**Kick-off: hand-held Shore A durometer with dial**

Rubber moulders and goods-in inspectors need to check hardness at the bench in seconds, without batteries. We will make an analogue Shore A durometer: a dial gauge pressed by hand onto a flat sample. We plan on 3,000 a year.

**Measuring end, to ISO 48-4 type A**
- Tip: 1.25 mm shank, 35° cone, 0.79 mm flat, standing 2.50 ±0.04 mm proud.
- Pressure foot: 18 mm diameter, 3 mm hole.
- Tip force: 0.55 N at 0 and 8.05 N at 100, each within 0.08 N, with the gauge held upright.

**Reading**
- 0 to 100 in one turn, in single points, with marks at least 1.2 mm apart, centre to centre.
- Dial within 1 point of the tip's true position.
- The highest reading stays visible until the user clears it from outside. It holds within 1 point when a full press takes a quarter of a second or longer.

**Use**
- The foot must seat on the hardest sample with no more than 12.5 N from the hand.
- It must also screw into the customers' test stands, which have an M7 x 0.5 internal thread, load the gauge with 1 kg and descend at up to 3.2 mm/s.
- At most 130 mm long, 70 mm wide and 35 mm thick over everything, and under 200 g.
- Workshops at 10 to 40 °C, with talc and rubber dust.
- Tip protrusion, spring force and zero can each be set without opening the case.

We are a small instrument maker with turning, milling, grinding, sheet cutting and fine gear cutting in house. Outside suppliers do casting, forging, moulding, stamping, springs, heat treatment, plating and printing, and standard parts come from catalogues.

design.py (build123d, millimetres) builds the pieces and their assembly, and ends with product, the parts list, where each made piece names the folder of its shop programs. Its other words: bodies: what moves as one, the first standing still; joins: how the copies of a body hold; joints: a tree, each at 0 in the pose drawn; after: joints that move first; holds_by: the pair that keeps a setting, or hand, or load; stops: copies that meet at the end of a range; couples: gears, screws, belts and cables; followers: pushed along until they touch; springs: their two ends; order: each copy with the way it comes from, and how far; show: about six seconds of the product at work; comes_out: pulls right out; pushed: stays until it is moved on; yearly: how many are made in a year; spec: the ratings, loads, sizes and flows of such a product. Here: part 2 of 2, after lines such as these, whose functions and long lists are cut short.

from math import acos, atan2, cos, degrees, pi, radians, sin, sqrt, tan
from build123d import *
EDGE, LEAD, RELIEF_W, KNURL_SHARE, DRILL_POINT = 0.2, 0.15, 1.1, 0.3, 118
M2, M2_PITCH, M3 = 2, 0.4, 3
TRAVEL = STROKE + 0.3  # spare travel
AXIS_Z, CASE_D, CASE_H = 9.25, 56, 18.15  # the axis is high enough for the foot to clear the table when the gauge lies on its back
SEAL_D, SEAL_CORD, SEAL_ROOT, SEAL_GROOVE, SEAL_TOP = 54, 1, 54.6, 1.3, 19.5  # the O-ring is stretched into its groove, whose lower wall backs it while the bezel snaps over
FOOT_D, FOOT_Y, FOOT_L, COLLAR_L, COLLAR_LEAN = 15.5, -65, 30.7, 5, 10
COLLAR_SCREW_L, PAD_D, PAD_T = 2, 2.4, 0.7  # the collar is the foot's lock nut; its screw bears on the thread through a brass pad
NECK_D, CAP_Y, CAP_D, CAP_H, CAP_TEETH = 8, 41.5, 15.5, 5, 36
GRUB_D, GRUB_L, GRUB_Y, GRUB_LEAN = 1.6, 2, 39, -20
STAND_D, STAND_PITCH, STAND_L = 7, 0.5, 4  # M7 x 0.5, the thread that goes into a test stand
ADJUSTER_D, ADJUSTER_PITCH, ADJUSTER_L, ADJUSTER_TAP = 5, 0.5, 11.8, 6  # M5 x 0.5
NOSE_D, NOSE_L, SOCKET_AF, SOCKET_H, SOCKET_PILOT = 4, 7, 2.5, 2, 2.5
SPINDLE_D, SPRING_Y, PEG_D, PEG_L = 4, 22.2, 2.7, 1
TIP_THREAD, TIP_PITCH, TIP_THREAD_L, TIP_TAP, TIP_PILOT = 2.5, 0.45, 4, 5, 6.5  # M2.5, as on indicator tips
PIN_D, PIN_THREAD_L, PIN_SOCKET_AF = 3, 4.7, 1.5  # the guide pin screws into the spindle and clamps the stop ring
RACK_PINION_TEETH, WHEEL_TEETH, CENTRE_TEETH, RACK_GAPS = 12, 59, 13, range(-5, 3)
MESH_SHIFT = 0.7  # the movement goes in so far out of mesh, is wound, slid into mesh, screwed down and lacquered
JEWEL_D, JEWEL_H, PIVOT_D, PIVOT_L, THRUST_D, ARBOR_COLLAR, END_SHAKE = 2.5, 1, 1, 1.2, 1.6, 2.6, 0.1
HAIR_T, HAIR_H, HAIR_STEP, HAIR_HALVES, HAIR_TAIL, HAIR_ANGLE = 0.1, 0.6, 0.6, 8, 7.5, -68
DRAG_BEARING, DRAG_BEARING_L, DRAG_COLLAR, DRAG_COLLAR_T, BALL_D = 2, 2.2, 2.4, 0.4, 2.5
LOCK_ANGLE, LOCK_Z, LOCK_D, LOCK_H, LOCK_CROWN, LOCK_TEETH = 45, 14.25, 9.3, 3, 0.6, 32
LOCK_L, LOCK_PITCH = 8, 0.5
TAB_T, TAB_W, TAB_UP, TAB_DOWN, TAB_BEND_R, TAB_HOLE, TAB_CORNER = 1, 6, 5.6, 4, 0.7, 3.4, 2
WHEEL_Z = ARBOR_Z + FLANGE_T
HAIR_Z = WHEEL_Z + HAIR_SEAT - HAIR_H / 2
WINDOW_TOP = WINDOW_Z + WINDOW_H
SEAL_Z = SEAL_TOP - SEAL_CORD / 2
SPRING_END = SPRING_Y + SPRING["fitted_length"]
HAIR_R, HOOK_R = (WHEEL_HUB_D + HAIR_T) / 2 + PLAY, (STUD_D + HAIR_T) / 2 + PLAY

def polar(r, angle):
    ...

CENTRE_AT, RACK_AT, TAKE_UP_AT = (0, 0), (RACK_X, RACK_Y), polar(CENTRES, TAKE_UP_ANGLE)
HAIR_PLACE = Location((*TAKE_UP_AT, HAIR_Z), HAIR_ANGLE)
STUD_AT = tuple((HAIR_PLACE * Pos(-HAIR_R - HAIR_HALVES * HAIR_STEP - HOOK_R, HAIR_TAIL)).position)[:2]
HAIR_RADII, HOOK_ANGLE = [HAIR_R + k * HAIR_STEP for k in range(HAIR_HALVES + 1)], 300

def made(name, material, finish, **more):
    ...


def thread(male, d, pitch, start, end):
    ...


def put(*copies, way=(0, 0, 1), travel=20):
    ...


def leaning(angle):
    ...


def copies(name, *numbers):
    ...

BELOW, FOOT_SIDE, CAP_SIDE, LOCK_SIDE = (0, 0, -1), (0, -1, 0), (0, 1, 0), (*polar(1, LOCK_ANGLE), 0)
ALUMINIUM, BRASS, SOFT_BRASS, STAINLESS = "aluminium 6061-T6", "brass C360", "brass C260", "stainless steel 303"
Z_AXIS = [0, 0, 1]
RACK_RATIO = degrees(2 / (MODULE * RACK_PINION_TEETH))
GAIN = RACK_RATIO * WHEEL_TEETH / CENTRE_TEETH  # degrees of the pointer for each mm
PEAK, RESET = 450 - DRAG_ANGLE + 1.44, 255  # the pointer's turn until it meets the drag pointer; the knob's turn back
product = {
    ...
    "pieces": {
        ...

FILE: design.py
        **made("Indenter", "case-hardening steel 16MnCr5", "blackened steel", threads=[thread(True, TIP_THREAD, TIP_PITCH, -RELIEF_W, -TIP_THREAD_L)]),
        **made("Stop ring", BRASS, "brass"),
        **made("Guide pin", STAINLESS, "stainless steel", threads=[thread(True, M2, M2_PITCH, -RELIEF_W, -PIN_THREAD_L)]),
        **made("Main spring", "spring steel", "steel"),
        **made("Adjuster", BRASS, "brass", threads=[thread(True, ADJUSTER_D, ADJUSTER_PITCH, NOSE_L, ADJUSTER_L)]),
        **made("Main plate", SOFT_BRASS, "brass"),
        **made("Bridge", SOFT_BRASS, "brass"),
        **made("Pillar", BRASS, "brass"),
        **made("Pivot bush", "phosphor bronze", "bronze"),
        **made("Pinion cock", BRASS, "brass"),
        **made("Rack pinion", "stainless steel 420", "stainless steel"),
        **made("Centre pinion", "stainless steel 420", "stainless steel"),
        **made("Take-up arbor", "stainless steel 420", "stainless steel"),
        **made("Wheel", BRASS, "brass"),
        **made("Hairspring", "phosphor bronze", "bronze", flexible=True),
        **made("Hairspring stud", BRASS, "brass"),
        **made("Dial spring", "phosphor bronze", "bronze", flexible=True),
        **made("Dial", "aluminium 5052-H32", "white paint", inside="black paint"),
        **made("Pointer", "aluminium 5052-H32", "black paint"),
        **made("Pointer hub", SOFT_BRASS, "nickel", set=True),
        **made("Bezel", "aluminium 6063-T6", "polished aluminium"),
        **made("Window", "acrylic", "clear"),
        **made("Window bush", BRASS, "nickel"),
        **made("Knob stem", STAINLESS, "stainless steel"),
        **made("Knob spring", "stainless steel 304", "stainless steel"),
        **made("Knob pin", BRASS, "nickel"),
        **made("Drag arbor", SOFT_BRASS, "brass", set=True),
        **made("Drag pointer", "aluminium 5052-H32", "red paint"),
        **made("Drag spring", "stainless steel 304", "stainless steel"),
        **made("Knob", BRASS, "nickel"),
        **made("Clamp tab", "steel DC01", "nickel"),
        **made("Lock screw", BRASS, "nickel", threads=[thread(True, M3, LOCK_PITCH, -TAB_T, -LOCK_L)]),
        "Cover screw": {"bought": "ISO10642 M2x5"},
        "Movement screw": {"bought": "ISO7045 M2x5"},
        "Collar screw": {"bought": f"ISO4026 M3x{COLLAR_SCREW_L}", "finish": "blackened steel"},
        "Adjuster screw": {"bought": f"ISO4026 M{GRUB_D}x{GRUB_L}", "finish": "blackened steel"},
        "Drag ball": {"bought": f"BALL {BALL_D}"},
        "O-ring": {"bought": f"ORING {SEAL_D}x{SEAL_CORD}"},
        "Jewel": {"bought": f"sapphire hole jewel {PIVOT_D} x {JEWEL_D} x {JEWEL_H}", "material": "sapphire", "finish": "#b0203c plastic", "grams": 0.02},
    },
    "bodies": {
        "frame": ["Case-1"],  # foot, collar and adjuster turn only for calibration, and are taken as locked
        "spindle": ["Spindle-1", "Indenter-1", "Stop ring-1", "Guide pin-1"],
        "rack pinion": ["Rack pinion-1", "Wheel-1"],
        "pointer": ["Centre pinion-1", "Pointer hub-1", "Pointer-1"],
        "take-up": ["Take-up arbor-1", "Wheel-2", "Hairspring-1"],
        "bezel": ["Bezel-1", "Window-1", "Window bush-1", "Dial-1", "Knob spring-1"],
        "knob": ["Knob-1", "Knob stem-1", "Knob pin-1", "Drag spring-1", "Drag ball-1"],
        "drag pointer": ["Drag arbor-1", "Drag pointer-1"],
        "lock": ["Lock screw-1"],
        "cap": ["Cap-1"],
    },
    "joins": [
        *[[stem, "Case-1", "press"] for stem in ("Lower stem-1", "Upper stem-1")],
        ["Spindle bush-1", "Lower stem-1", "press"], ["Spindle bush-2", "Upper stem-1", "press"],
        *[[c, "Main plate-1", "press"] for c in (*copies("Pillar", 1, 2, 3), *copies("Jewel", 1, 2), "Pivot bush-1", "Hairspring stud-1")],
        *[[c, "Bridge-1", "press"] for c in (*copies("Jewel", 3, 4), "Pinion cock-1")], ["Jewel-5", "Pinion cock-1", "press"],
        ["Wheel-1", "Rack pinion-1", "press"], ["Wheel-2", "Take-up arbor-1", "press"],
        ["Hairspring-1", "Wheel-2", "solder"],  # soft solder
        ["Pointer hub-1", "Pointer-1", "stake"], ["Pointer hub-1", "Centre pinion-1", "press"],
        ["Window-1", "Bezel-1", "press"], ["Window bush-1", "Window-1", "glue"],  # clear epoxy
        ["Drag arbor-1", "Drag pointer-1", "stake"], ["Knob stem-1", "Knob-1", "press"], ["Knob pin-1", "Knob-1", "press"],
    ],
    "joints": [
        {"name": "press", "type": "slide", "on": "frame", "moves": "spindle", "at": [0, 0, AXIS_Z], "axis": [0, 1, 0], "range": [0, TRAVEL]},
        {"name": "rack pinion", "type": "hinge", "on": "frame", "moves": "rack pinion", "at": [*RACK_AT, WHEEL_Z], "axis": Z_AXIS},
        {"name": "pointer", "type": "hinge", "on": "frame", "moves": "pointer", "at": [*CENTRE_AT, WHEEL_Z], "axis": Z_AXIS},
        {"name": "take-up", "type": "hinge", "on": "frame", "moves": "take-up", "at": [*TAKE_UP_AT, WHEEL_Z], "axis": Z_AXIS},
        {"name": "lock", "type": "screw", "on": "frame", "moves": "lock", "at": [*polar(CASE_D / 2, LOCK_ANGLE), LOCK_Z], "axis": LOCK_SIDE, "pitch": LOCK_PITCH, "range": [0, 360 * (LOCK_L - TAB_T) / LOCK_PITCH], "comes_out": True},
        {"name": "cap", "type": "screw", "on": "frame", "moves": "cap", "at": [0, CAP_Y, AXIS_Z], "axis": CAP_SIDE, "pitch": STAND_PITCH, "range": [0, 360 * STAND_L / STAND_PITCH], "comes_out": True},
        {"name": "zero", "type": "hinge", "on": "frame", "moves": "bezel", "at": [0, 0, SEAL_Z], "axis": Z_AXIS, "after": {"lock": 360}, "holds_by": ["Clamp tab-1", "Bezel-1"]},
        {"name": "reset", "type": "hinge", "on": "bezel", "moves": "knob", "at": [0, 0, WINDOW_TOP], "axis": Z_AXIS, "holds_by": ["Knob spring-1", "Knob-1"]},
        {"name": "drag", "type": "hinge", "on": "knob", "moves": "drag pointer", "at": [0, 0, WINDOW_TOP], "axis": Z_AXIS, "holds_by": ["Drag arbor-1", "Knob stem-1"]},
    ],
    "stops": [{"joint": "press", "at": 0, "between": ["Stop ring-1", "Lower stem-1"]}, {"joint": "press", "at": TRAVEL, "between": ["Indenter-1", "Spindle bush-1"]}],
    "couples": [
        {"follows": "rack pinion", "drive": "press", "ratio": RACK_RATIO, "between": ["Rack pinion-1", "Spindle-1"]},
        {"follows": "pointer", "drive": "rack pinion", "ratio": -WHEEL_TEETH / CENTRE_TEETH, "between": ["Centre pinion-1", "Wheel-1"]},
        {"follows": "take-up", "drive": "pointer", "ratio": -CENTRE_TEETH / WHEEL_TEETH, "between": ["Wheel-2", "Centre pinion-1"]},
    ],
    "followers": [{"joint": "drag", "between": ["Drag pointer-1", "Pointer-1"], "pushed": True}],
    "springs": [
        {"copy": "Main spring-1", "from": ["spindle", [0, SPRING_Y, AXIS_Z]], "to": ["frame", [0, SPRING_END, AXIS_Z]]},
        # The eye is bonded to the stud with a drop of epoxy, while the spring lies relaxed: the fixed end keeps the coils concentric
        {"copy": "Hairspring-1", "from": ["frame", [*(Vector(STUD_AT) + polar(HOOK_R, HAIR_ANGLE + HOOK_ANGLE) + (0, 0, HAIR_Z + HAIR_H / 2))]],
         "to": ["take-up", [*(HAIR_PLACE * Pos(HAIR_R, 0, HAIR_H / 2)).position]]},
    ],
    "order": [
        {"put": ["Case-1"]},
        {"group": "lower stem", "steps": [{"put": ["Lower stem-1"]}, put("Spindle bush-1", way=FOOT_SIDE)]}, put("@lower stem", way=FOOT_SIDE),
        {"group": "upper stem", "steps": [{"put": ["Upper stem-1"]}, put("Spindle bush-2", way=FOOT_SIDE)]}, put("@upper stem", way=CAP_SIDE),
        put("Stop ring-1"), put("Spindle-1", way=FOOT_SIDE, travel=90), put("Indenter-1", way=FOOT_SIDE),
        {"group": "movement", "steps": [
            {"put": ["Main plate-1"]}, put("Pivot bush-1"), put(*copies("Jewel", 1, 2), *copies("Pillar", 1, 2, 3), way=BELOW),
            put("Centre pinion-1", way=BELOW),
            {"group": "take-up", "steps": [{"put": ["Take-up arbor-1"]}, put("Wheel-2"), put("Hairspring-1")]}, put("@take-up", way=BELOW), put("Hairspring stud-1", way=BELOW),
            {"group": "cock", "steps": [{"put": ["Pinion cock-1"]}, put("Jewel-5", way=BELOW)]},
            {"group": "rack pinion", "steps": [{"put": ["Rack pinion-1"]}, put("Wheel-1")]},
            {"group": "bridge", "steps": [{"put": ["Bridge-1"]}, put(*copies("Jewel", 3, 4)), put("@cock"), put("@rack pinion")]}, put("@bridge", way=BELOW),
            put(*copies("Movement screw", 4, 5, 6), way=BELOW)]},
        {"put": ["@movement"], "path": [[-MESH_SHIFT, 0, 0], [0, 0, 20]]}, put("Guide pin-1"), put(*copies("Movement screw", 1, 2, 3)),
        put("Main spring-1", way=CAP_SIDE, travel=30), put("Adjuster-1", way=CAP_SIDE), put("Adjuster screw-1", way=leaning(GRUB_LEAN)),
        put("Collar-1", way=FOOT_SIDE, travel=45), put("Presser foot-1", way=FOOT_SIDE, travel=40), *[put(c, way=leaning(COLLAR_LEAN)) for c in ("Thread pad-1", "Collar screw-1")],
        put("O-ring-1"), put("Dial spring-1"), put("Dial-1"),
        {"group": "pointer", "steps": [{"put": ["Pointer-1"]}, put("Pointer hub-1", way=BELOW)]}, put("@pointer"),
        {"group": "bezel", "steps": [
            {"put": ["Window-1"]}, put("Window bush-1"),
            {"group": "drag pointer", "steps": [{"put": ["Knob stem-1"]}, put("Drag pointer-1", way=BELOW), put("Drag arbor-1")]}, put("@drag pointer", way=BELOW),
            put("Drag ball-1"), put("Knob spring-1"), put("Knob-1"), put("Drag spring-1"), put("Knob pin-1"), put("Bezel-1")]},
        put("@bezel"), put("Clamp tab-1", way=LOCK_SIDE), put("Lock screw-1", way=LOCK_SIDE),
        put("Back cover-1", way=BELOW), put(*copies("Cover screw", 1, 2, 3), way=BELOW), put("Cap-1", way=CAP_SIDE),
    ],
    "show": [
        {"move": {"reset": RESET}, "seconds": 1.5}, {"move": {"press": (PEAK - RESET) / GAIN}, "seconds": 0.3},
        {"move": {"press": PEAK / GAIN, "drag": -RESET}, "seconds": 2.5}, {"move": {"press": 0}, "seconds": 1.5},
    ],
    "spec": {
        "size": [60, 115, None], "grams": 190,
        "mates": [["Upper stem-1", "M7x0.5"]],
        "work": [{"drive": "press", "by": "hand", "out": "pointer", "travel": 360}],  # over the working stroke; the spare travel adds 44 degrees
        "loads": [{"on": "Presser foot-1", "newtons": 12.5, "way": [0, 1, 0]}, {"on": "Indenter-1", "newtons": 8.05, "way": [0, 1, 0]}],
    },
}
